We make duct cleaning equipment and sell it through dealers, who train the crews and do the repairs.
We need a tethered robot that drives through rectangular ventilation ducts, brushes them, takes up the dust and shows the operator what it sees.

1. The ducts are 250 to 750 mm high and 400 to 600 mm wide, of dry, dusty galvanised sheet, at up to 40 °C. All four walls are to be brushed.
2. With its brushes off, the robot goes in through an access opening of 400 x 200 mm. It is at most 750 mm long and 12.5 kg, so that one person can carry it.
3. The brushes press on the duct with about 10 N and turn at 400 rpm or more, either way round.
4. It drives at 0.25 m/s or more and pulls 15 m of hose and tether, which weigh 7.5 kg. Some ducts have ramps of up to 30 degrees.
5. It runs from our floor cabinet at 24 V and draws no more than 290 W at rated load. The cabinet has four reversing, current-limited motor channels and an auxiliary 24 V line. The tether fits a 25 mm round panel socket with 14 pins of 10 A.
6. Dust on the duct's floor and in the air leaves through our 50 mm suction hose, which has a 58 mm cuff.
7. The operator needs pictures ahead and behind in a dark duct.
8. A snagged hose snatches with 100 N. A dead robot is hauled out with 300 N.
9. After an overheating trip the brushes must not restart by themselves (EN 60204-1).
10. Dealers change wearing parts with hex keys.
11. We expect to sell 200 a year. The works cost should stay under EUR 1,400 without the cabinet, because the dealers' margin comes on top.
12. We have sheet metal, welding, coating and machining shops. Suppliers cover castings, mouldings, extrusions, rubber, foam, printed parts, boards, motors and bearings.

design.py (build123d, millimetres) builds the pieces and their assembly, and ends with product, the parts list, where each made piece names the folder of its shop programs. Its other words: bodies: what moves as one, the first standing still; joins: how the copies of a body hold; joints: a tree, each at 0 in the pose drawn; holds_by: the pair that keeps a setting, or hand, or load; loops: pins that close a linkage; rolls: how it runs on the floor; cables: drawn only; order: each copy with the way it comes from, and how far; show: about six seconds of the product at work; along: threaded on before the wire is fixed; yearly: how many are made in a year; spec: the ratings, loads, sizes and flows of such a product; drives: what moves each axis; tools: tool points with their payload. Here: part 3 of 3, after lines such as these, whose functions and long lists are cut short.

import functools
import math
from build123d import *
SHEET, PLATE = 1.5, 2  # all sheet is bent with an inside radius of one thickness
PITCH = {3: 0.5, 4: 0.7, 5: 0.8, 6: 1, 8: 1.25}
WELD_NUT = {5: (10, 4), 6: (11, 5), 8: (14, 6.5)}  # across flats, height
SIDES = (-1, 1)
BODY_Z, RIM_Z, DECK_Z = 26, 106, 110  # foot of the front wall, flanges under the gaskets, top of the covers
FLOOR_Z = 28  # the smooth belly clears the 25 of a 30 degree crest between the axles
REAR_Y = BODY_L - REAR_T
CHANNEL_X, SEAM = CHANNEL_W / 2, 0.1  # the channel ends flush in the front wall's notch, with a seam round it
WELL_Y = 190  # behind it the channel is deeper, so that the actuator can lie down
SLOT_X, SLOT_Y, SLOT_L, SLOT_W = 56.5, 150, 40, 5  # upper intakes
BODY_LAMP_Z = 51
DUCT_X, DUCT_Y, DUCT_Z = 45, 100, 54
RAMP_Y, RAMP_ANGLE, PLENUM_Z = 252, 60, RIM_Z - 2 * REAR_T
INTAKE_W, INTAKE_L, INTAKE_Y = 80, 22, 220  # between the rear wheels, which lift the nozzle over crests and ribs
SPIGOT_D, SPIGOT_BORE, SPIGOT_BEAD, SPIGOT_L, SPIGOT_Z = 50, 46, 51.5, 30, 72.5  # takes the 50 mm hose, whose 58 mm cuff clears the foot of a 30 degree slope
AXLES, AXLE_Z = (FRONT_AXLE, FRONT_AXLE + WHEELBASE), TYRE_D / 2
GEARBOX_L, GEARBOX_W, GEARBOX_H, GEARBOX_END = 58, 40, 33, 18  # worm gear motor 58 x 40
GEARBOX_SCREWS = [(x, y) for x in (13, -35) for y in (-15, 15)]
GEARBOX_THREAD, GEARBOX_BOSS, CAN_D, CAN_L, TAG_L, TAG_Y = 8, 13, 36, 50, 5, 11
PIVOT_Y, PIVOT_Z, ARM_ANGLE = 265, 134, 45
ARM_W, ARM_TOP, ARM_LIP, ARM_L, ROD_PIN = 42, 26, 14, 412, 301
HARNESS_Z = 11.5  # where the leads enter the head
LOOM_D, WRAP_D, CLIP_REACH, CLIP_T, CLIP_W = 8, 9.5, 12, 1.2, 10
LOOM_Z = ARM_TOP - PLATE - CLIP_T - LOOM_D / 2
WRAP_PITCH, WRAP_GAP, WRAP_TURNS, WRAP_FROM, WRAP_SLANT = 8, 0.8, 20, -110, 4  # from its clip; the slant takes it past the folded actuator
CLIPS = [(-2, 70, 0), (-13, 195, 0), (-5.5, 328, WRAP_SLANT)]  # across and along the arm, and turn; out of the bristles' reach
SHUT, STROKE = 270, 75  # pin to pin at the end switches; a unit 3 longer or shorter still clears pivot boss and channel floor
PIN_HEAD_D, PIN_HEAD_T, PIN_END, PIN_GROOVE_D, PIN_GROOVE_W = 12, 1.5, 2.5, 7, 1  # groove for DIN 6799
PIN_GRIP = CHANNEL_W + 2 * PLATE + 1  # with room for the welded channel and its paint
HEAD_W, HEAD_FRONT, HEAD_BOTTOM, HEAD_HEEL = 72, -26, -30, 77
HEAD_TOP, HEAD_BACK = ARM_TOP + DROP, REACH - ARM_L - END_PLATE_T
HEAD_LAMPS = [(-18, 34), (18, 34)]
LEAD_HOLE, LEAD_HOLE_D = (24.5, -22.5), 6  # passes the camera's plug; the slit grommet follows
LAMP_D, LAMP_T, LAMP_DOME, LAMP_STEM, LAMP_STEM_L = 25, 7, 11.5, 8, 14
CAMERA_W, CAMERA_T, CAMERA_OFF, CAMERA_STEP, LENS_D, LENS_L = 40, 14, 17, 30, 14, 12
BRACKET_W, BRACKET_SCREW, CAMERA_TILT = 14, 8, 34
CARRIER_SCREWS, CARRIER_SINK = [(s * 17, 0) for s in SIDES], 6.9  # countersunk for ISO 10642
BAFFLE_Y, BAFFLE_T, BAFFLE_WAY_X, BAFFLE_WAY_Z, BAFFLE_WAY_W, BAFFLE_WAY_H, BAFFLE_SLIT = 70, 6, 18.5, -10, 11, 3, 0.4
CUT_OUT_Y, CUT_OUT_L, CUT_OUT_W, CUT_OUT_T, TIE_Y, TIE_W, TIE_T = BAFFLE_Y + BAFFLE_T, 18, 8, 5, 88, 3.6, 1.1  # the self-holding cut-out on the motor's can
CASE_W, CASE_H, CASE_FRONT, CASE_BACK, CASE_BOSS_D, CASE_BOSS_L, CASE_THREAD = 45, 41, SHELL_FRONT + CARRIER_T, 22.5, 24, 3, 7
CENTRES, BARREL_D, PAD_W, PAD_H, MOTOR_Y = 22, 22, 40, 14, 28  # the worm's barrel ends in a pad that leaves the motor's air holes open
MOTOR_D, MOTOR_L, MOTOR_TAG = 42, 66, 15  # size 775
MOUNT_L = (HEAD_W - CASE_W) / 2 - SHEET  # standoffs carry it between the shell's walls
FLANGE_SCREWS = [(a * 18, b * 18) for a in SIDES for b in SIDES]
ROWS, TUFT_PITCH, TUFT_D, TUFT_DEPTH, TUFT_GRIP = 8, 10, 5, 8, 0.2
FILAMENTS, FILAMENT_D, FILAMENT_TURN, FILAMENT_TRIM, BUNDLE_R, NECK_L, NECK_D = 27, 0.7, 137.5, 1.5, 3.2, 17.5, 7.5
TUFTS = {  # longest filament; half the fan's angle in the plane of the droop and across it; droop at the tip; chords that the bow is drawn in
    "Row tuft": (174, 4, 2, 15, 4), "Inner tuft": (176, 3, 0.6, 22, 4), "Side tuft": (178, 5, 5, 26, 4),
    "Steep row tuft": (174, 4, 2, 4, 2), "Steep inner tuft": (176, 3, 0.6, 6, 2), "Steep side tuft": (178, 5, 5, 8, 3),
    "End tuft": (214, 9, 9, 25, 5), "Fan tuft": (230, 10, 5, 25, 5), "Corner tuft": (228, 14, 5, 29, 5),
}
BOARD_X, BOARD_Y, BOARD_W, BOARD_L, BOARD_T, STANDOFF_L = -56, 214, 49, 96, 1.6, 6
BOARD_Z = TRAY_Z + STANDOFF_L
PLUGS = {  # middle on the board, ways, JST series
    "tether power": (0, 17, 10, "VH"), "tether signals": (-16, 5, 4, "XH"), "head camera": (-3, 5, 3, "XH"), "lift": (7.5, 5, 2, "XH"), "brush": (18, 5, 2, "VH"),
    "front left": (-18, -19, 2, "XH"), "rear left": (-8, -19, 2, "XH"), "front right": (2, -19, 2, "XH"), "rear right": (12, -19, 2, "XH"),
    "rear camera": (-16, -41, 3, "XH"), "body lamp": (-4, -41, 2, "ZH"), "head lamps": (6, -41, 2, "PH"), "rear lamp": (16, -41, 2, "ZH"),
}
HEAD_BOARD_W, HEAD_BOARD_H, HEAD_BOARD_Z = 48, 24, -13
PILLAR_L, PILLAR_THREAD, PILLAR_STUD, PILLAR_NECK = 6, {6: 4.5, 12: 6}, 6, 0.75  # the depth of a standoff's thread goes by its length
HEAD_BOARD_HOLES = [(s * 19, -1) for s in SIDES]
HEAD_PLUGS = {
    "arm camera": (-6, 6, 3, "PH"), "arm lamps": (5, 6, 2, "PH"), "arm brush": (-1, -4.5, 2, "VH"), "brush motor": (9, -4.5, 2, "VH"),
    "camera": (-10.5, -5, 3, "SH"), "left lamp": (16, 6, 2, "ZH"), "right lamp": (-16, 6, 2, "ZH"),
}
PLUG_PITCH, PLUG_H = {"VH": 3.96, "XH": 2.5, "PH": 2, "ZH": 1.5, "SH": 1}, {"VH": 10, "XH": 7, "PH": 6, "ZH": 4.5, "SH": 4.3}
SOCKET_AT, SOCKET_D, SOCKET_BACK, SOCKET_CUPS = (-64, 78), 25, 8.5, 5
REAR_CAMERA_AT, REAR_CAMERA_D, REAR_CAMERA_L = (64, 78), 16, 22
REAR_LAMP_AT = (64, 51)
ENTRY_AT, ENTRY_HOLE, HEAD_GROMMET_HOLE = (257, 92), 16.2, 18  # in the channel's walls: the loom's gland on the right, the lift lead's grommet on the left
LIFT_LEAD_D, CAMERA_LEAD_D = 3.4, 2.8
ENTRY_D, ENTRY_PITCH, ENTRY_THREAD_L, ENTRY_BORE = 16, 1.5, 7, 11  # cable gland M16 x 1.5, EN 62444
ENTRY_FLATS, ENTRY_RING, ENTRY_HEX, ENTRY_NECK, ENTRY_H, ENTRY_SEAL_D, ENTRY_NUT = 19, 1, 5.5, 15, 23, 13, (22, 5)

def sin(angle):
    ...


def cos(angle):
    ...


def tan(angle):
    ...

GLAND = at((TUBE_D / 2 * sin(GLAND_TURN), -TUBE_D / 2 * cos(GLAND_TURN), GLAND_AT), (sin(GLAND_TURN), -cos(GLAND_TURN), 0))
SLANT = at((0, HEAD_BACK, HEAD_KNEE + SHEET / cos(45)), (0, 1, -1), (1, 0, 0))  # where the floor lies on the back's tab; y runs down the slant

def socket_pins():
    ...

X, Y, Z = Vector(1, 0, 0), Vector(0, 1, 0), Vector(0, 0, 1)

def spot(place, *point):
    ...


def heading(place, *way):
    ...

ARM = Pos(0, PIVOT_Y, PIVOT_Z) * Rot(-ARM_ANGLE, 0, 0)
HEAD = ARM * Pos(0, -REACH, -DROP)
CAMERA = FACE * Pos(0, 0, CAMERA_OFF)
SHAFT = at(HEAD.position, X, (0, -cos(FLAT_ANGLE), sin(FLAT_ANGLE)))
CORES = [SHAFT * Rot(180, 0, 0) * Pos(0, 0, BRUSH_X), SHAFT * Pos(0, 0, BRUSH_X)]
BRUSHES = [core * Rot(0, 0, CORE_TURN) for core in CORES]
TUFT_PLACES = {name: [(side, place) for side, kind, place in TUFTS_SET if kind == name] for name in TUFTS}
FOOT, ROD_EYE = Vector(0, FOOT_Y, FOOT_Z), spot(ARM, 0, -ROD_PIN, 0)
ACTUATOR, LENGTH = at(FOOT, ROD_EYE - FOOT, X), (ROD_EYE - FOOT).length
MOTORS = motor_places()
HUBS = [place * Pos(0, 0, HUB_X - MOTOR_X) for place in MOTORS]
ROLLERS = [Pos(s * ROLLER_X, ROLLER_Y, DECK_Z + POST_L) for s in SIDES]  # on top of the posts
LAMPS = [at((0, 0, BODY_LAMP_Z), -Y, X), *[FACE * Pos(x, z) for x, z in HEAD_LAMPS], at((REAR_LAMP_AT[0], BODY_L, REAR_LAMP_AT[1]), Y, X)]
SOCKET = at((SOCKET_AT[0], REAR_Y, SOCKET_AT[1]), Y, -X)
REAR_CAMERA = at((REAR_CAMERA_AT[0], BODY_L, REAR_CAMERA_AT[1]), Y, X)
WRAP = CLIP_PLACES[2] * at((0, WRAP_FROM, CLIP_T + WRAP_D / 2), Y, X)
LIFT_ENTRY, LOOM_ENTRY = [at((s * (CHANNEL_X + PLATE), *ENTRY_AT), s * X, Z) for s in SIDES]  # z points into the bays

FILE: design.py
# ---------------------------------------------------------------- wiring


def lead(d, finish, *stops):
    """A cable through (body, corner) stops, each corner rounded to 3.5 diameters."""
    points, through = [Vector(stop[1]) for stop in stops], []
    for k, (body, _, *way) in enumerate(stops):
        before, here, after = points[max(k - 1, 0)], points[k], points[min(k + 1, len(stops) - 1)]
        if way or k in (0, len(stops) - 1):
            through.append([body, here, Vector(way[0] if way else after - before).normalized()])
            continue
        a, b = (here - before).normalized(), (after - here).normalized()
        room = [(here - points[j]).length * (0.95 if j in (0, len(stops) - 1) or len(stops[j]) > 2 else 0.48) for j in (k - 1, k + 1)]
        cut = min(max(3.5 * d * tan(a.get_angle(b) / 2), 2), *room)
        through += [[body, here - a * cut, a], [body, here + b * cut, b]]
    return {"d": d, "finish": finish, "through": [[body, [round(v, 2) for v in p], [round(v, 3) for v in way]] for body, p, way in through]}


def on_frame(*points):
    return [("frame", p) for p in points]


def on_arm(place, *points):
    return [("arm", spot(place, *p)) for p in points]


POLES = ("red plastic", "black plastic")
WIRE_Z, CROSSING = 100, (112, 62)  # the height of the leads over the board; where they cross under the channel
UNDER_Z, LANE_PITCH = 60, 3  # the loom's cores and the leads of rear camera and rear lamp cross side by side


def into_plug(name, way=None):
    x, y, ways, series = PLUGS[name]
    x += 0 if way is None else (way - (ways - 1) / 2) * PLUG_PITCH[series]
    return on_frame((BOARD_X + x, BOARD_Y + y, WIRE_Z), (BOARD_X + x, BOARD_Y + y, BOARD_Z + BOARD_T + PLUG_H[series]))


def tether_wire(k):
    pin = spot(SOCKET, *sorted(socket_pins()[:10], reverse=True)[k] if k < 10 else socket_pins()[k], -SOCKET_BACK - SOCKET_CUPS)
    plug = into_plug("tether power", k) if k < 10 else into_plug("tether signals", k - 10)
    return lead(2.4 if k in (6, 7) else 1.8, POLES[k % 2], *on_frame(pin, pin - Y * 8, (pin.X, pin.Y - 10, WIRE_Z), (plug[0][1][0], BOARD_Y + 32, WIRE_Z)), *plug)


def wheel_wire(motor, way):
    tag = spot(MOTORS[motor], GEARBOX_END - GEARBOX_L - CAN_L - TAG_L + 1.5, TAG_Y * SIDES[way], -GEARBOX_H / 2)
    lane, (y, z) = 4 * motor + 2 * way, CROSSING
    if motor % 2:
        run = [tag, (DUCT_X + 4, tag.Y, tag.Z), (DUCT_X + 4, y - 8 + lane, z), (-DUCT_X, y - 8 + lane, z), (-60, y - 4 + lane, 80), (-86, 136, 76 + lane)]
    else:
        run = [tag, (-86 - 5 * (tag.Z < AXLE_Z), tag.Y, tag.Z), (-88, tag.Y, 76 + lane)]
    plug = into_plug(("front left", "front right", "rear left", "rear right")[motor], way)
    return lead(1.6, POLES[way], *on_frame(*run, (-87, 166, 86 + lane), (plug[0][1][0], 180, WIRE_Z)), *plug)


def across_to(lane, start, name, way=None):
    """From the right bay under the channel, in front of the well, and up between its wall and the board to a plug."""
    x, y, plug = CHANNEL_X + PLATE + LANE_PITCH, WELL_Y - 4 - LANE_PITCH * lane, into_plug(name, way)
    return [*on_frame((start[0], y, start[2]), (x, y, start[2]), (x, y, UNDER_Z), (-x, y, UNDER_Z), (-x, y, WIRE_Z)), *plug]


# One sheath runs from inside the head through three clips and a free bow of 170 behind the pivot into the gland; it bends no tighter than R29.
LOOM = lead(LOOM_D, "black rubber",
            *on_arm(ARM, (0, -ARM_L - 8, HARNESS_Z), (0, 4 - ARM_L, HARNESS_Z)), *on_arm(WRAP, (0, 0, (WRAP_TURNS + 1) * WRAP_PITCH + 5), (0, 0, -5)),
            *on_arm(ARM, *[(CLIPS[k][0], way * CLIP_W - CLIPS[k][1], LOOM_Z) for k, way in ((1, -1), (1, 1), (0, -1))]),
            *[("arm", spot(ARM, *point), heading(ARM, *way)) for point, way in (((CLIPS[0][0], CLIP_W / 2 - CLIPS[0][1], LOOM_Z), (0, 1, 0)), ((-10, -10, 29), (-0.2, 1, 0)))],
            ("frame", (-13, 283, 112), (0.25, -0.55, -0.8)), ("frame", (-2.5, 268, 98), (0.7, -0.6, -0.4)),
            *[("frame", spot(LOOM_ENTRY, 0, 0, z), X) for z in (ENTRY_RING, ENTRY_H + 2)])


def core(off, turn):
    """The stops of a core that lies so far off the middle of the loom."""
    aside, before, stops = heading(ARM, off * cos(turn), 0, off * sin(turn)), heading(ARM, 0, 1, 0), []
    for body, point, way in LOOM["through"]:
        way = Vector(way)
        aside -= (before + way) * aside.dot(way) / (1 + before.dot(way))
        stops.append((body, Vector(point) + aside, way))
        before = way
    return stops


def from_head_plug(name, way=None, rise=10):
    """Out of a plug on the head's board, in the head's sizes."""
    x, y, ways, series = HEAD_PLUGS[name]
    x += 0 if way is None else (way - (ways - 1) / 2) * PLUG_PITCH[series]
    return [(-x, CASE_BACK + PILLAR_L + BOARD_T + PLUG_H[series] + k * rise, HEAD_BOARD_Z + y) for k in range(2)]

def through_baffle(x):
    return [(x, BAFFLE_Y - 6, BAFFLE_WAY_Z), (x, BAFFLE_Y + BAFFLE_T + 6, BAFFLE_WAY_Z), (x, MOTOR_Y + MOTOR_L + 4, 4)]


def head_lead(d, finish, lie, x, lane, head_plug, name, way=None):
    """From the head's board through the loom to the body's board."""
    stops = core(*lie)
    first, last = (HEAD.inverse() * Pos(stops[0][1])).position, stops[-1][1]
    turn = last + X * (10 + LANE_PITCH * lane)
    return lead(d, finish, *on_arm(HEAD, *from_head_plug(head_plug, way), *through_baffle(x), first - Y * 7), *stops, ("frame", turn), *across_to(lane, tuple(turn), name, way))


def motor_wires():
    """The brush motor's plug reaches one tag through the cut-out, and the other directly."""
    x, end, tag, turn = -(MOTOR_D + CUT_OUT_T) / 2, CUT_OUT_Y + CUT_OUT_L, MOTOR_Y + MOTOR_L + 6, HEAD_BACK - 9
    runs = [[*from_head_plug("brush motor", 0), *through_baffle(-BAFFLE_WAY_X - 3.9), (x - 2, turn, CENTRES - 2), (x, end, CENTRES - 2)],
            [*from_head_plug("brush motor", 1), *through_baffle(-BAFFLE_WAY_X - 1.3), (-12, tag, 11), (MOTOR_TAG, tag, 11), (MOTOR_TAG, tag, CENTRES - 2.4)],
            [(x, end, CENTRES + 2), (x, turn, CENTRES + 6), (-MOTOR_TAG, tag + 2, CENTRES + 15), (-MOTOR_TAG, tag, CENTRES + 2.4)]]
    return [lead(2.4, POLES[k % 2], *on_arm(HEAD, *run)) for k, run in enumerate(runs)]


# Rails and drivers. The cabinet's 24 V 350 W supply and its four reversing drivers reach the robot through the 14-pin socket (10 A a pin).
#   Left and right channels, 24 V, limited to 5 A each: pins 1-4, 0.75 mm2 to plug J1, then a resettable fuse, a plug and 0.34 mm2 for each gear motor (1 A rated).
#   These fuses (1812L110/33) hold 1.1 A, stand off 33 V and trip from 1.95 A, under the 2.3 A of a jammed wheel.
#   Lift channel, 24 V, limited to 1.2 A or 900 N (1 A rated): pins 5-6, J1, a like fuse, the lift plug, the actuator's twin lead. Its end switches are inside it.
#   Brush channel, 24 V, limited to 8 A or 2 N m (6.5 A rated): pins 7-8, J1, the brush plug, two 1.25 mm2 wires in the arm, the head's board, the motor's plug.
#   A 90 C cut-out on the can, in series with the motor, opens if the brushes stall or the filters choke. Its PTC heater then holds it open for as long as the channel is on.
#   The cabinet's driver takes less than 0.3 A for a trip: it drops out, says so, and runs again only on a new start (EN 60204-1, 7.3).
#   Auxiliary 24 V, 0.5 A: pins 9-10, J1, fuse and diode, then the board's 12 V converter (1 A) for two cameras (0.12 A each) and four lamps (0.125 A each).
#   Signals, plug J2: pin 11 rear video, pin 12 the line that switches the lamps through Q1, pin 13 the videos' screen, pin 14 front video.
#   Camera, lamps, motor and the arm's loom unplug at the head's board once the head's floor is off. The lamps' ZH plugs (4.5 x 3.4) pass their M8 nuts, the camera's SH plug (4 x 2.8) its hole.
#   The lift runs only while its key on the cabinet is held. The stop button there cuts the four motor channels and leaves the auxiliary rail on. There are no brakes and no encoders.
#   The loom is a 6 x 8 polyurethane sleeve with five cores; their contacts pass the gland before they go into their plugs. The grommets are slit, and close on their leads.
CABLES = [
    *[tether_wire(k) for k in range(14)],
    *[wheel_wire(motor, way) for motor in range(4) for way in range(2)],
    *[head_lead(2.4, POLES[way], (1.6, 270 + 52 * s), 2.6 - 1.3 * s - BAFFLE_WAY_X, way, "arm brush", "brush", way) for way, s in enumerate(SIDES)],
    *[head_lead(1.3, POLES[way], (2.2, 90 - 68 * s), BAFFLE_WAY_X - 2.5 + s, 3 + way, "arm lamps", "head lamps", way) for way, s in enumerate(SIDES)],
    head_lead(CAMERA_LEAD_D, "black rubber", (1.6, 90), BAFFLE_WAY_X + 2, 2, "arm camera", "head camera"),
    *motor_wires(),
    *[lead(1.1, POLES[way], *on_arm(HEAD, (x, HEAD_FRONT + LAMP_STEM_L, z + k), (x, 10, z + k), (s * 23.5, 30 + k, z + k), (s * 23.5, 46 + k, 2), *from_head_plug(name, way)[::-1]))
      for s, (x, z), name in zip(SIDES, HEAD_LAMPS, ("left lamp", "right lamp")) for way, k in enumerate(SIDES)],
    lead(CAMERA_LEAD_D, "black rubber", ("camera", spot(HEAD, 4, HEAD_FRONT - CAMERA_OFF + CAMERA_T / 2, -13)),
         *on_arm(HEAD, *[(x, y, LEAD_HOLE[1]) for x, y in ((LEAD_HOLE[0], -35), (LEAD_HOLE[0], 12), (26.5, 30), (23, 37), (23, 64), (5, 64), (5, 46))], *from_head_plug("camera", rise=5)[::-1])),
    LOOM,
    lead(LIFT_LEAD_D, "black rubber", ("actuator", spot(ACTUATOR * GLAND, 0, 0, 0), heading(ACTUATOR * GLAND, 0, 0, 1)), ("frame", (10, WELL_Y + 24, DUCT_Z + 5), Y),
         *on_frame((0, RAMP_Y - 4, DUCT_Z + 5), (-8, *ENTRY_AT), (BOARD_X + PLUGS["lift"][0], *ENTRY_AT)), *into_plug("lift")),
    lead(CAMERA_LEAD_D, "black rubber", *on_frame(spot(REAR_CAMERA, 0, 0, -REAR_CAMERA_L)), *across_to(5, (REAR_CAMERA_AT[0], 0, REAR_CAMERA_AT[1] + 4), "rear camera")),
    *[lead(1.1, POLES[way], *on_frame(spot(LAMPS[3], k, 0, -LAMP_STEM_L), (REAR_LAMP_AT[0] + k, 258, REAR_LAMP_AT[1]), (REAR_LAMP_AT[0] + k, 258, 74)),
           *across_to(6 + way / 2, (REAR_LAMP_AT[0] + k, 0, 74), "rear lamp", way))  # up behind the gear motor and over it
      for way, k in enumerate(SIDES)],
    *[lead(1.1, POLES[way], *on_frame(spot(LAMPS[0], 0, k, -LAMP_STEM_L), (0, 50, BODY_LAMP_Z + k), (-40, 88, 62 + k), (-62, 106, 82 + k), (-87, 134, 94 + k), (-86, 172, WIRE_Z + k)), *into_plug("body lamp", way))
      for way, k in enumerate(SIDES)],
]

# ---------------------------------------------------------------- product


def copies(name, *numbers):
    return [f"{name}-{k}" for k in numbers]


def each(name, count, first=1):
    return copies(name, *range(first, first + count))


def one(k, *names):
    return [f"{name}-{k}" for name in names]


def made(name, material, finish, **more):
    return {name: {"folder": name.lower().replace(" ", "_"), "material": material, "finish": finish, **more}}


def bought(name, material, finish, grams, **more):
    return {"bought": name, "material": material, "finish": finish, "grams": grams, **more}


def thread(male, d, pitch, *ends):
    return [{"male": male, "d": d, "pitch": pitch, "from": a, "to": b} for a, b in ends]


def put(names, way, travel, **more):
    return {"put": [names] if isinstance(names, str) else names, "from": Vector(way), "travel": travel, **more}


def bring(names, *path):
    return {"put": [names] if isinstance(names, str) else names, "path": list(path)}


def group(name, first, *steps):
    return {"group": name, "steps": [{"put": first}, *steps]}


BLACK, STEEL, LIGHT_SHEET, ALLOY, STAINLESS = "#1d1d20 paint", "steel DC01", "aluminium 5052-H32", "aluminium 6061-T6", "stainless steel 303"
GEAR_MOTOR = "worm gear motor 24 V 70 rpm, 1.5 N m, 1 A, 130:1, 58 x 40, shaft 8 mm with a 3 mm cross hole, four tapped holes on 48 x 30"
BRUSH_DRIVE = "twin-shaft worm gear motor 24 V 500 rpm, 1.6 N m, 6.5 A, 12:1, with a 115 W motor of size 775, gear case 43 x 41 x 45, shafts 10 mm with flats, M3 holes on 36 x 36"
LIFT = "in-line electric linear actuator 24 V, 1 A, 750 N, 8 mm/s, stroke 75, shut 270 +-3, tube 36, with end switches"
WHEEL, STRIP = "robot wheel 100 x 28, treaded rubber tyre on a rim with 12 mm hexagon", "nylon strip brush in a 6 mm steel channel, 28 high, 168 long"
BLOCK_BRUSH = "nylon lath brush 20 x 14, trim 30, 22 long"
LED, FRONT_EYE, REAR_EYE = "LED lamp 25 mm, 12 V 1.5 W, with M8 stem", "mini camera 40 x 40, 1080p, 165 degrees, 12 V 1.5 W", "panel camera 16 mm, 1080p, 165 degrees, 12 V 1.5 W"
TETHER = "round panel socket 25 mm, 14 pins, 10 A, keyed"
LOOM_GLAND = "black nylon cable gland M16 x 1.5, IP68, closed on an 8 mm cable"
CASE_HOLES = [*[((s * CASE_W / 2, y, z), -s * X) for s in SIDES for y, z in FLANGE_SCREWS], *[((x, CASE_FRONT, z), Y) for x, z in CARRIER_SCREWS], *[((x, CASE_BACK, HEAD_BOARD_Z + z), -Y) for x, z in HEAD_BOARD_HOLES]]
STANDARD = {  # screws that have no lock nut carry a locking patch; lamps and standoffs get thread locker
    "CLINCH M4": ["Cover nut", "Duct nut", "Floor nut", "Head nut", "Tab nut", "Lip nut"], "CLINCH M3": ["Side brush nut"], "STANDOFF M3x6": ["Standoff"], "STUD M4x10": ["Clip stud"],
    "ISO7380 M4x6": ["Tray screw", "Face screw", "Lip screw"], "ISO7380 M4x8": ["Funnel screw", "Nozzle screw"], "ISO7380 M4x10": ["Cover screw", "Weight screw"], "ISO7380 M4x14": ["Gear motor screw"], "ISO7380 M5x25": ["Roller screw"],
    "ISO7380 M3x5": ["Head board screw"], "ISO7380 M3x6": ["Board screw"], "ISO7380 M3x25": ["Side brush screw"], "ISO10642 M3x10": ["Carrier screw"], "ISO4026 M5x8": ["Core screw"],
    "ISO4762 M3x10": ["Flange screw"], "ISO4762 M3x12": ["Brush screw"], "ISO4762 M4x8": ["Head bolt"], "ISO4762 M5x16": ["Wheel screw"], "ISO4762 M6x50": ["Rod bolt"], "ISO4762 M8x60": ["Pivot bolt"],
    "ISO10511 M4": ["Clip nut"], "ISO7040 M6": ["Tow eye nut"],
    "ISO7089 M5": ["Wheel washer"], "ISO7089 M6": ["Rod washer"], "ISO7089 M8": ["Pivot washer"], "DIN6799 7": ["Foot pin clip"],
    **{f"BEARING {size}": [f"{where} bearing {ring} ring" for ring in ("inner", "outer")] for where, size in (("Wheel", 6803), ("Roller", 625), ("Shaft", 6900))},
}
PIECES = {
    **{k: v for name in ("Tub", "Front wall", "Channel side", "Channel floor", "Duct top", "Duct side", "Arm", "Arm end plate", "Camera bracket") for k, v in made(name, STEEL, BLACK).items()},
    **made("Head shell", LIGHT_SHEET, BLACK), **made("Head floor", LIGHT_SHEET, BLACK), **made("Head back", LIGHT_SHEET, BLACK), **made("Head face", LIGHT_SHEET, BLACK),
    **made("Floor nozzle", "mild steel S235", BLACK), **made("Nozzle end", "mild steel S235", BLACK), **made("Nozzle lip", "rubber EPDM", "black rubber"),
    **{k: v for name in ("Air filter", "Outlet filter", "Air baffle", "Floor gasket", "Face gasket") for k, v in made(name, "foam", "black foam").items()},
    **made("Filter pocket", "PA12", "black plastic"), **made("Head board", "FR4", "green plastic"),
    **made("Rear wall", "mild steel S235", BLACK), **made("Hose spigot", "mild steel S235", BLACK), **made("Deck weight", "mild steel S235", BLACK), **made("Deck cover", "structural steel S355", BLACK), **made("Pivot boss", "structural steel S355", BLACK),
    **made("Board tray", "galvanised steel DX51D", "zinc steel"), **made("Face carrier", "mild steel S235", "zinc steel"),
    **made("Cover gasket", "foam", "black foam"), **made("Intake funnel", "PA12", "black plastic"), **made("Power board", "FR4", "green plastic"),
    **made("Motor plate", ALLOY, "aluminium"), **made("Side flange", ALLOY, "aluminium"), **made("Brush core", ALLOY, "aluminium"),
    **made("Wheel hub", "free-cutting steel 11SMnPb30", "nickel"), **made("Guide roller", "PA6", "white plastic"), **made("Brush hub", "PP", "#f3f0e8 plastic"),
    **made("Foot spacer", STAINLESS, "stainless steel"),
    **{k: v for name in ("Pivot sleeve", "Rod spacer") for k, v in made(name, "stainless steel 420", "stainless steel").items()},  # from bar that is sold quenched and tempered
    **{name: {"bought": size, **({"finish": "stainless steel"} if size.startswith("ISO") else {})} for size, names in STANDARD.items() for name in names},
    **{name: bought(f"tuft of {FILAMENTS} nylon filaments {FILAMENT_D} x {length}, with its anchor wire", "PA6", "#efece2 plastic", round(0.012 * length + 0.3, 1), flexible=True) for name, (length, *_) in TUFTS.items()},
    "Gear motor": bought(GEAR_MOTOR, "zinc alloy and steel", "zinc steel", 440, threads=thread(False, 4, PITCH[4], *[([x, y, 0], [x, y, -GEARBOX_THREAD]) for x, y in GEARBOX_SCREWS])),
    "Gear motor shaft": bought(GEAR_MOTOR, "steel", "steel", 19),
    "Brush motor": bought(BRUSH_DRIVE, "aluminium and steel", "zinc steel", 570, threads=thread(False, 3, PITCH[3], *[(list(mouth), list(Vector(mouth) + way * CASE_THREAD)) for mouth, way in CASE_HOLES])),
    "Cross shaft": bought(BRUSH_DRIVE, "steel", "steel", 79),
    "Actuator tube": bought(LIFT, "aluminium and steel", "aluminium", 590), "Actuator cap": bought(LIFT, "PA6", "black plastic", 3),
    "Actuator gland": bought(LIFT, "rubber", "black rubber", 0.2), "Actuator rod": bought(LIFT, "stainless steel", "stainless steel", 160),
    "Tyre": bought(WHEEL, "rubber", "#2c2d30 rubber", 122), "Rim": bought(WHEEL, "ABS", "chrome", 40),
    "Strip brush holder": bought(STRIP, "steel", "zinc steel", 14), "Strip brush bristles": bought(STRIP, "PA6", "black plastic", 9),
    "Side brush block": bought(BLOCK_BRUSH, "PP", "black plastic", 4.5), "Side brush bristles": bought(BLOCK_BRUSH, "PA6", "black plastic", 2.5),
    "Tow eye": bought("eye bolt M6, 75 kg, steel C15E, zinc-plated", "steel", "zinc steel", 46, threads=thread(True, 6, PITCH[6], ([0, 0, 0], [0, 0, -13]))),
    "Pivot bush": bought("flanged composite bush 12 x 14 x 9, flange 20", "mild steel strip with sintered bronze and PTFE lining", "tin-plated steel", 3.96),
    "Foot pin": bought("headed hinge pin 8 x 52, grooved for DIN 6799", "stainless steel", "stainless steel", 22),
    "Roller post": bought("aluminium round spacer M5 x 10, plain, outside 10", "aluminium", "aluminium", 1.5),
    "Flange circlip": bought("bore circlip DIN 472 22 x 1, groove 23 x 1.1", "spring steel", "blackened spring steel", 1),
    "Hub pin": bought("slotted spring pin ISO 8752 3 x 16", "spring steel", "blackened spring steel", 0.53),
    **{name: {"bought": size, "finish": "blackened steel"} for name, size in (("Tab screw", "ISO7380 M4x6"), ("Camera screw", "ISO7380 M3x5"), ("Bracket screw", "ISO7380 M3x6"))},
    "Thermal cut-out": bought("self-holding bimetal thermal cut-out with PTC, 90 C, 10 A at 24 V, stays open until its supply is switched off", "steel", "nickel", 2.5),
    "Motor tie": bought("cable tie 3.6 x 200, heat-stabilised nylon, 125 C", "PA6", "black plastic", 0.8, flexible=True),
    "Lead tie": bought("cable tie 3.6 x 100, nylon", "PA6", "black plastic", 0.15),
    "Spiral wrap": bought("spiral cable wrap 9.5 mm, polyethylene, black, 167 long", "LDPE", "#2a2a2d plastic", 2.7, flexible=True),
    "Loom gland body": bought(LOOM_GLAND, "PA6", "black plastic", 3.3, threads=thread(True, ENTRY_D, ENTRY_PITCH, ([0, 0, ENTRY_RING], [0, 0, -ENTRY_THREAD_L]))),
    "Loom gland locknut": bought(LOOM_GLAND, "PA6", "black plastic", 1.3, threads=thread(False, ENTRY_D, ENTRY_PITCH, ([0, 0, 0], [0, 0, ENTRY_NUT[1]]))),
    "Loom gland dome": bought(LOOM_GLAND, "PA6", "black plastic", 2.1), "Loom gland insert": bought(LOOM_GLAND, "rubber", "black rubber", 1), "Loom gland washer": bought(LOOM_GLAND, "rubber", "black rubber", 0.1),
    **{name: bought(f"male-female hexagon standoff M3 x {length:g} + 6, 5.5 across flats, brass", "brass", "brass", grams,
                    threads=thread(True, 3, PITCH[3], ([0, 0, -PILLAR_NECK], [0, 0, -PILLAR_STUD])) + thread(False, 3, PITCH[3], ([0, 0, length], [0, 0, length - PILLAR_THREAD[length]])))
       for name, length, grams in (("Board pillar", PILLAR_L, 1.4), ("Motor pillar", MOUNT_L, 2.7))},
    "Lamp": bought(LED, "aluminium", "chrome", 10, threads=thread(True, LAMP_STEM, PITCH[LAMP_STEM], ([0, 0, 0], [0, 0, -LAMP_STEM_L]))), "Lamp lens": bought(LED, "acrylic", "clear", 3.5),
    "Lamp nut": bought("self-clinching nut M8, 12.7 x 5.5, for a 10.5 hole", "steel", "zinc steel", 3.7, threads=thread(False, LAMP_STEM, PITCH[LAMP_STEM], ([0, 0, -1.4], [0, 0, 5.5]))),
    "Cover spacer": bought("aluminium round spacer M4 x 2, plain, outside 7", "aluminium", "aluminium", 0.13),
    **{name: bought(f"hexagon weld nut M{d}, {WELD_NUT[d][0]} across flats, {WELD_NUT[d][1]:g} high, without pilot", "steel", BLACK, grams, threads=thread(False, d, PITCH[d], ([0, 0, 0], [0, 0, WELD_NUT[d][1]])))
       for name, d, grams in (("Roller nut", 5, 2), ("Rod nut", 6, 2.9), ("Pivot nut", 8, 6))},
    "Head camera": bought(FRONT_EYE, "aluminium", "#232326 paint", 48, threads=thread(False, 3, PITCH[3], *[([s * CAMERA_W / 2, 0, 0], [s * (CAMERA_W / 2 - 5), 0, 0]) for s in SIDES])),
    "Head camera lens": bought(FRONT_EYE, "glass", "clear", 0.2),
    "Rear camera": bought(REAR_EYE, "aluminium", "black paint", 18, threads=thread(True, REAR_CAMERA_D, 1, ([0, 0, 0], [0, 0, -REAR_CAMERA_L]))), "Rear camera lens": bought(REAR_EYE, "glass", "clear", 0.4),
    "Rear camera nut": bought("thin panel nut M16 x 1, 19 across flats", "brass", "nickel", 3, threads=thread(False, REAR_CAMERA_D, 1, ([0, 0, 0], [0, 0, 3]))),
    "Tether socket": bought(TETHER, "zinc alloy", "nickel", 22, threads=thread(True, SOCKET_D, 1, ([0, 0, 0], [0, 0, 14]))), "Socket insert": bought(TETHER, "phenolic", "black plastic", 4.5),
    "Socket pins": bought(TETHER, "brass", "brass", 5), "Socket nut": bought("thin panel nut M25 x 1, 28 across flats", "brass", "nickel", 5, threads=thread(False, SOCKET_D, 1, ([0, 0, 0], [0, 0, 3]))),
    "Channel grommet": bought("rubber grommet for a 16 mm hole, 16 x 3.4, 2 mm panel", "rubber", "black rubber", 2, flexible=True),
    "Head grommet": bought("rubber grommet for an 18 mm hole, 18 x 8, 1.5 mm panel", "rubber", "black rubber", 2, flexible=True),
    "Face grommet": bought("rubber grommet for a 6 mm hole, 6 x 2.8, 1.5 mm panel", "rubber", "black rubber", 0.2, flexible=True),
    "Cable clip": bought("nylon P-clip 8 mm, 10 wide, M4, black", "PA6", "black plastic", 0.75, flexible=True),
    "Wrap clip": bought("nylon P-clip 9.5 mm, 10 wide, M4, black", "PA6", "black plastic", 0.85, flexible=True),
    "Dust ring": bought("felt ring DIN 5419 40 x 52 x 5, oiled, black", "felt", "black felt", 1.6),
}

WHEELS = ["front left wheel", "front right wheel", "rear left wheel", "rear right wheel"]
GUIDES = ["left roller", "right roller"]
TUFT_COPIES = [[(f"{kind}-{k + 1}", place) for kind, places in TUFT_PLACES.items() for k, (brush, place) in enumerate(places) if brush == side] for side in range(2)]
ALONG, ABOVE, ASLANT = heading(ARM, 0, -1, 0), heading(ARM, 0, 0, 1), heading(HEAD * SLANT, 0, 0, 1)


def drive_steps(k):
    """A gear motor goes down into its bay, under the flange and out through the wall; the hub with its bearing and the wheel follow from outside."""
    out, n = heading(MOTORS[k], 0, 0, 1), k + 1
    return [
        group(f"drive {n}", one(n, "Motor plate"), put(one(n, "Gear motor", "Gear motor shaft"), -out, 20)),
        bring(f"@drive {n}", out * -8.3, Z * 26, out * -14, *([Z * 5, Y * 14] if k < 2 else []), Z * 70),
        put(each("Gear motor screw", 4, 4 * k + 1), out, 20),
        group(f"hub {n}", one(n, "Wheel hub"), put(one(n, "Wheel bearing outer ring", "Wheel bearing inner ring"), -out, 10)), put(f"@hub {n}", out, 20),
        put(f"Hub pin-{n}", -Z, 40),
        put(one(n, "Rim", "Tyre"), out, 15), put(f"Wheel washer-{n}", out, 25), put(f"Wheel screw-{n}", out, 40),
    ]


def flange_steps(k):
    """The flange's open middle lets a sleeve push the inner ring onto the shaft."""
    out, n = X * SIDES[k], k + 1
    return [
        group(f"flange {n}", one(n, "Side flange"), put(one(n, "Shaft bearing outer ring", "Shaft bearing inner ring"), -out, 22), put(f"Flange circlip-{n}", -out, 15)),
        put(f"@flange {n}", out, 50), put(each("Flange screw", 4, 4 * k + 1), out, 15),
    ]


def brush_steps(k):
    out, n = X * SIDES[k], k + 1
    return [
        group(f"core {n}", one(n, "Brush core"), put(f"Dust ring-{n}", -out, 8)), put(f"@core {n}", out, 25), put(f"Core screw-{n}", heading(CORES[k], 1, 0, 0), 15),
        group(f"brush {n}", one(n, "Brush hub"), *[put(name, heading(place, 0, 0, 1), TUFT_DEPTH + 1) for name, place in TUFT_COPIES[k]]),
        put(f"@brush {n}", out, 85), put(f"Brush screw-{n}", heading(BRUSHES[k], 1, 0, 0), 32),
    ]


def roller_steps(k):
    n = k + 1
    return [
        put(f"Roller post-{n}", Z, 10), group(f"roller {n}", one(n, "Guide roller"), put(one(n, "Roller bearing outer ring", "Roller bearing inner ring"), -Z, 8)),
        put(f"@roller {n}", Z, 10), put(f"Roller screw-{n}", Z, 30),
    ]


ORDER = [
    {"put": ["Tub-1"]}, bring(copies("Cover nut", 3, 4), Z * -5, X * 20, Z * 20), bring(copies("Cover nut", 7, 8), Z * -5, X * -20, Z * 20), put(each("Floor nut", 4), Z, 5),
    put(each("Side brush nut", 2), X, 5), put(each("Side brush nut", 2, 3), -X, 5),
    put(each("Duct side", 2), Z, 90), group("duct top", ["Duct top-1"], put(each("Duct nut", 6), -Z, 40)), put("@duct top", Z, 90),
    put(each("Channel side", 2), Z, 90), put("Channel floor-1", Z, 90), put("Pivot nut-1", X, 20),
    group("front wall", ["Front wall-1"], put(copies("Cover nut", 1, 5), -Z, 90), put("Lamp nut-1", Y, 10)), put("@front wall", -Y, 30),
    group("rear wall", ["Rear wall-1"], put("Hose spigot-1", Y, 10), put(copies("Cover nut", 2, 6), -Z, 90), put("Lamp nut-4", -Y, 10)), put("@rear wall", Y, 30),
    group("nozzle", ["Floor nozzle-1"], put("Nozzle end-1", -X, 5), put("Nozzle end-2", X, 5), put("Nozzle lip-1", Z, 25), put(one(1, "Strip brush holder", "Strip brush bristles"), Z, 30)),
    put("@nozzle", -Z, 10), put(each("Nozzle screw", 4), -Z, 30),
    *[step for n, s in zip((1, 2), SIDES) for step in (put(one(n, "Side brush block", "Side brush bristles"), s * X, 10), put(each("Side brush screw", 2, 2 * n - 1), s * X, 30))],
    put("Tow eye-1", Y, 16), bring("Tow eye nut-1", Y * -30, Z * 70),
    put(one(1, "Lamp", "Lamp lens"), -Y, 20), put(one(4, "Lamp", "Lamp lens"), Y, 20),
    bring(one(1, "Tether socket", "Socket insert", "Socket pins"), Y * -40, Z * 50), put("Socket nut-1", Y, 16),
    put(one(1, "Rear camera", "Rear camera lens"), Y, 25), put("Rear camera nut-1", -Y, 24),
    *[step for k in (2, 3, 0, 1) for step in drive_steps(k)],
    put("Channel grommet-1", X, 8), bring(one(1, "Loom gland body", "Loom gland washer", "Loom gland insert", "Loom gland dome"), X * 8, Y * -5, X * 8, Z * 40), put("Loom gland locknut-1", -X, 8),
    put(each("Intake funnel", 2), Z, 60), put(each("Funnel screw", 4), Z, 60),
    group("tray", ["Board tray-1"], put(each("Standoff", 4), -Z, 10)), put("@tray", Z, 60), put(each("Tray screw", 2), Z, 60),
    group("actuator", one(1, "Actuator tube", "Actuator cap", "Actuator gland", "Actuator rod"), put("Foot spacer-1", -X, 10), put("Foot spacer-2", X, 10)), put("@actuator", ROD_EYE - FOOT, 80),
    bring("Foot pin-1", X * (PIN_GRIP + PIN_END + 0.25), Z * 40), put("Foot pin clip-1", Z, 40),
    {"put": ["Lead tie-1"], "in_place": "tied"}, put("Power board-1", Z, 40), put(each("Board screw", 4), Z, 40),
    put("Rod spacer-1", -X, 12), put("Rod spacer-2", X, 12),
    group("arm", ["Arm-1"], put("Rod nut-1", -X, 20), put("Pivot boss-1", X, 50), put("Arm end plate-1", ALONG, 10), put("Pivot bush-1", -X, 12), put("Pivot bush-2", X, 12), put("Pivot sleeve-1", X, 50),
          put(each("Clip stud", 3), ABOVE, 12), put([*each("Cable clip", 2), "Wrap clip-1"], -ABOVE, 45), {"put": ["Spiral wrap-1"], "in_place": "wound"}, put(each("Clip nut", 3), -ABOVE, 45)),
    put("@arm", ABOVE, 60),
    put("Pivot washer-1", -X, 5), put("Pivot bolt-1", -X, 75),
    put("Rod washer-1", X, 5), put("Rod bolt-1", X, 65),
    group("head", ["Head shell-1"], group("head back", ["Head back-1"], put(each("Head nut", 4), ALONG, 5), put(each("Tab nut", 2), -ASLANT, 5)), put("@head back", -ALONG, 30),
          put("Head grommet-1", -ALONG, 8),
          group("gear motor", one(1, "Brush motor", "Cross shaft"), put(each("Motor pillar", 4), -X, 8), put(each("Motor pillar", 4, 5), X, 8), put("Face carrier-1", ALONG, 5), put(each("Carrier screw", 2), ALONG, 12),
                put(each("Board pillar", 2), -ALONG, 8), put("Head board-1", -ALONG, 8), put(each("Head board screw", 2), -ALONG, 8),
                put("Air baffle-1", -ALONG, 40), put("Thermal cut-out-1", -X, 8), {"put": ["Motor tie-1"], "in_place": "tied"}),
          put("@gear motor", ALONG, 130), *[bring(f"Filter pocket-{n}", X * -2 * s, ABOVE * -75) for n, s in zip((1, 2), SIDES)], *flange_steps(0), *flange_steps(1),
          group("face", ["Head face-1"], put(copies("Lamp nut", 2, 3), -ALONG, 10), put("Face gasket-1", -ALONG, 8), put("Face grommet-1", ALONG, 6), put(one(2, "Lamp", "Lamp lens"), ALONG, 16), put(one(3, "Lamp", "Lamp lens"), ALONG, 16)),
          put("@face", ALONG, 20), put(each("Face screw", 2), ALONG, 12), put("Camera bracket-1", ALONG, 10), put(each("Bracket screw", 2), ALONG, 35),
          put(one(1, "Head camera", "Head camera lens"), ALONG, 20), put("Camera screw-1", -X, 8), put("Camera screw-2", X, 8)),
    put("@head", ALONG, 10), put(each("Head bolt", 4), -ALONG, 12),
    put(each("Air filter", 2), -ABOVE, 75), group("floor", ["Head floor-1"], put("Lip nut-1", -ALONG, 5), put(each("Floor gasket", 2), ABOVE, 15), put("Outlet filter-1", -ASLANT, 10)),
    put("@floor", -ABOVE, 45), put(each("Tab screw", 2), ASLANT, 8), bring("Lip screw-1", ALONG * 7, ABOVE * -15),  # after the leads are plugged in from below
    *[step for n in (1, 2) for step in (group(f"cover {n}", one(n, "Deck cover"), put(f"Roller nut-{n}", -Z, 9), put(f"Deck weight-{n}", Z, 10), put(each("Weight screw", 2, 2 * n - 1), -Z, 15), put(f"Cover gasket-{n}", -Z, 5), put(each("Cover spacer", 4, 4 * n - 3), -Z, 5)), bring(f"@cover {n}", Z * 2, X * 100 * SIDES[n - 1]))],
    put(each("Cover screw", 8), Z, 12), *roller_steps(0), *roller_steps(1), *brush_steps(0), *brush_steps(1),
]

WELDS = [  # TIG; the seams and corner reliefs of body and duct are welded tight
    *[("Tub-1", name) for name in ("Front wall-1", "Rear wall-1", "Duct side-1", "Duct side-2", "Duct top-1")], ("Hose spigot-1", "Rear wall-1"), ("Duct top-1", "Rear wall-1"), ("Channel floor-1", "Front wall-1"), ("Channel floor-1", "Duct top-1"),
    *[pair for n in (1, 2) for pair in ((f"Duct side-{n}", "Duct top-1"), (f"Duct side-{n}", "Rear wall-1"), (f"Channel side-{n}", "Duct top-1"), (f"Channel side-{n}", "Channel floor-1"), (f"Channel side-{n}", "Front wall-1"), (f"Channel side-{n}", "Rear wall-1"))],
    ("Pivot boss-1", "Arm-1"), ("Arm end plate-1", "Arm-1"), ("Rod nut-1", "Arm-1"), ("Pivot nut-1", "Channel side-2"), *[one(n, "Roller nut", "Deck cover") for n in (1, 2)], ("Head back-1", "Head shell-1"), *[(copy, "Floor nozzle-1") for copy in each("Nozzle end", 2)],
]
PRESSED = [  # nuts, standoffs and studs are clinched: the sheet flows into their undercuts
    *zip(each("Cover nut", 8), 2 * ["Front wall-1", "Rear wall-1", "Tub-1", "Tub-1"]), *zip(each("Lamp nut", 4), ["Front wall-1", "Head face-1", "Head face-1", "Rear wall-1"]),
    *[(copy, sheet) for name, count, sheet in (("Duct nut", 6, "Duct top-1"), ("Floor nut", 4, "Tub-1"), ("Side brush nut", 4, "Tub-1"), ("Standoff", 4, "Board tray-1"), ("Clip stud", 3, "Arm-1"),
                                               ("Head nut", 4, "Head back-1"), ("Tab nut", 2, "Head back-1"), ("Pivot bush", 2, "Pivot boss-1")) for copy in each(name, count)],
    *[one(n, *pair) for n in (1, 2) for pair in (("Shaft bearing outer ring", "Side flange"), ("Side brush bristles", "Side brush block"))],
    *[one(n, *pair) for n in (1, 2, 3, 4) for pair in (("Wheel bearing inner ring", "Wheel hub"), ("Hub pin", "Wheel hub"), ("Hub pin", "Gear motor shaft"))],
    *[(copy, "Cross shaft-1") for copy in each("Shaft bearing inner ring", 2)],  # inner rings are light push fits on ground seats
    one(1, "Socket insert", "Tether socket"), one(1, "Socket pins", "Socket insert"),
    *[(name, f"Brush hub-{side + 1}") for side in range(2) for name, _ in TUFT_COPIES[side]],  # stapled in with their anchor wires
]
SNAPPED = [one(1, "Channel grommet", "Channel side"), one(1, "Head grommet", "Head back"), one(1, "Face grommet", "Head face"),
           one(1, "Foot pin clip", "Foot pin"), *[one(n, *pair) for n in (1, 2) for pair in (("Roller bearing outer ring", "Guide roller"), ("Flange circlip", "Side flange"))]]
GLUED = [*[one(n, *pair) for n in (1, 2) for pair in (("Cover gasket", "Deck cover"), ("Dust ring", "Brush core"))],
         one(1, "Air baffle", "Brush motor"), *[(copy, "Head shell-1") for copy in each("Filter pocket", 2)],
         one(1, "Face gasket", "Head face"), *[(copy, "Head floor-1") for copy in ("Outlet filter-1", *each("Floor gasket", 2))],
         *[(copy, f"Deck cover-{n}") for n in (1, 2) for copy in each("Cover spacer", 4, 4 * n - 3)],
         one(1, "Rear camera lens", "Rear camera"), *[one(n, "Lamp lens", "Lamp") for n in (1, 2, 3, 4)]]
CRIMPED = [one(1, "Strip brush bristles", "Strip brush holder")]
TIED = [one(1, "Motor tie", "Brush motor"), one(1, "Motor tie", "Thermal cut-out")]
CLAMPED = [one(1, "Spiral wrap", "Wrap clip")]

product = {
    "name": "Air duct cleaning robot",
    "yearly": 200,
    "pieces": PIECES,
    "bodies": {
        "frame": ["Tub-1"],
        **{name: one(k + 1, "Gear motor shaft", "Wheel bearing inner ring", "Wheel hub", "Hub pin", "Rim", "Tyre", "Wheel washer", "Wheel screw") for k, name in enumerate(WHEELS)},
        **{name: one(k + 1, "Guide roller", "Roller bearing outer ring") for k, name in enumerate(GUIDES)},
        "actuator": one(1, "Actuator tube", "Actuator cap", "Actuator gland"),
        "rod": ["Actuator rod-1"],
        "arm": [*one(1, "Arm", "Arm end plate", "Pivot boss", "Rod bolt", "Rod nut", "Rod washer", "Head shell", "Head floor", "Head grommet", "Head face", "Face grommet", "Face gasket", "Outlet filter", "Camera bracket", "Spiral wrap", "Wrap clip",
                     "Brush motor", "Face carrier", "Head back", "Lip nut", "Lip screw", "Air baffle", "Thermal cut-out", "Motor tie", "Head board"),
                *[copy for n in (1, 2) for copy in one(n, "Tab nut", "Tab screw", "Filter pocket", "Air filter", "Floor gasket", "Board pillar", "Head board screw")],
                *each("Clip stud", 3), *each("Cable clip", 2), *each("Clip nut", 3),
                *[copy for n in (1, 2) for copy in one(n, "Pivot bush", "Rod spacer", "Bracket screw", "Carrier screw", "Side flange", "Shaft bearing outer ring", "Flange circlip")],
                *[copy for n in (2, 3) for copy in one(n, "Lamp", "Lamp lens", "Lamp nut")], *each("Head nut", 4), *each("Head bolt", 4), *each("Face screw", 2), *each("Motor pillar", 8), *each("Flange screw", 8)],
        "camera": [*one(1, "Head camera", "Head camera lens"), *each("Camera screw", 2)],
        "brushes": ["Cross shaft-1", *[copy for n in (1, 2) for copy in one(n, "Shaft bearing inner ring", "Brush core", "Core screw", "Dust ring", "Brush screw", "Brush hub")],
                    *[name for side in TUFT_COPIES for name, _ in side]],
    },
    "joins": [[a, b, how] for pairs, how in ((WELDS, "weld"), (PRESSED, "press"), (SNAPPED, "snap"), (GLUED, "glue"), (CRIMPED, "crimp"), (TIED, "tie"), (CLAMPED, "clamp")) for a, b in pairs],
    "joints": [
        *[{"name": name, "type": "hinge", "on": "frame", "moves": name, "at": place.position, "axis": X} for name, place in zip(WHEELS, HUBS)],
        *[{"name": name, "type": "hinge", "on": "frame", "moves": name, "at": place.position, "axis": Z} for name, place in zip(GUIDES, ROLLERS)],
        {"name": "arm pitch", "type": "hinge", "on": "frame", "moves": "arm", "at": ARM.position, "axis": -X, "range": [-ARM_ANGLE, 78 - ARM_ANGLE]},
        {"name": "actuator swing", "type": "hinge", "on": "frame", "moves": "actuator", "at": FOOT, "axis": -X},
        {"name": "lift", "type": "slide", "on": "actuator", "moves": "rod", "at": ROD_EYE, "axis": heading(ACTUATOR, 0, 0, 1), "range": [SHUT - LENGTH, SHUT + STROKE - LENGTH]},
        {"name": "brushes", "type": "hinge", "on": "arm", "moves": "brushes", "at": SHAFT.position, "axis": X},
        {"name": "camera tilt", "type": "hinge", "on": "arm", "moves": "camera", "at": CAMERA.position, "axis": X, "range": [-CAMERA_TILT, CAMERA_TILT], "holds_by": ["Camera screw-1", "Camera bracket-1"]},  # set by hand
    ],
    "loops": [{"between": ["rod", "arm"], "at": ROD_EYE, "axis": X}],
    "rolls": {"along": -Y, "wheels": [[name, f"Tyre-{k + 1}"] for k, name in enumerate(WHEELS)]},
    "drives": [
        *[{"joint": name, "by": one(k + 1, "Gear motor", "Gear motor shaft"), "rated": 1.5, "peak": 3.5, "speed": 345} for k, name in enumerate(WHEELS)],
        {"joint": "lift", "by": one(1, "Actuator tube", "Actuator rod"), "rated": 750, "peak": 900, "speed": 8},
        {"joint": "brushes", "by": one(1, "Brush motor", "Cross shaft"), "rated": 1.6, "peak": 2, "speed": 3000},
    ],
    "tools": [{"on": "Cross shaft-1", "at": SHAFT.position, "payload_kg": 1}],
    "cables": CABLES,
    "order": ORDER,
    "show": [
        {"move": {"lift": -31.5, "brushes": 270}, "seconds": 1.2},
        {"move": {"roll": 300, "brushes": 810}, "seconds": 1.6, "steady": True},
        {"move": {"lift": 22.5, "brushes": 1080}, "seconds": 1.3},
        {"move": {"roll": 0, "brushes": 540}, "seconds": 1.6, "steady": True},
        {"move": {"lift": 0, "brushes": 360}, "seconds": 0.8},
    ],
    "spec": {
        "grams": 11800, "volts": 24, "watts": 290,
        # 15 m of hose and tether weigh 7.5 kg and drag with 30 to 38 N; the tyres grip with 52 to 78 N on dusty sheet
        "loads": [{"on": "Hose spigot-1", "newtons": 100, "way": Y},  # the snatch of a hose that snags
                  {"on": "Tow eye-1", "newtons": 300, "way": Y}],  # hauled out on locked wheels
        "flows": [{"of": "air", "in": mouth, "out": [0, REAR_Y + SPIGOT_L - 4, SPIGOT_Z], "bore": bore}
                  for mouth, bore in (([0, INTAKE_Y, FLOOR_Z], 18), *[([s * SLOT_X, SLOT_Y, DECK_Z - 1], 4) for s in SIDES])],
    },
}
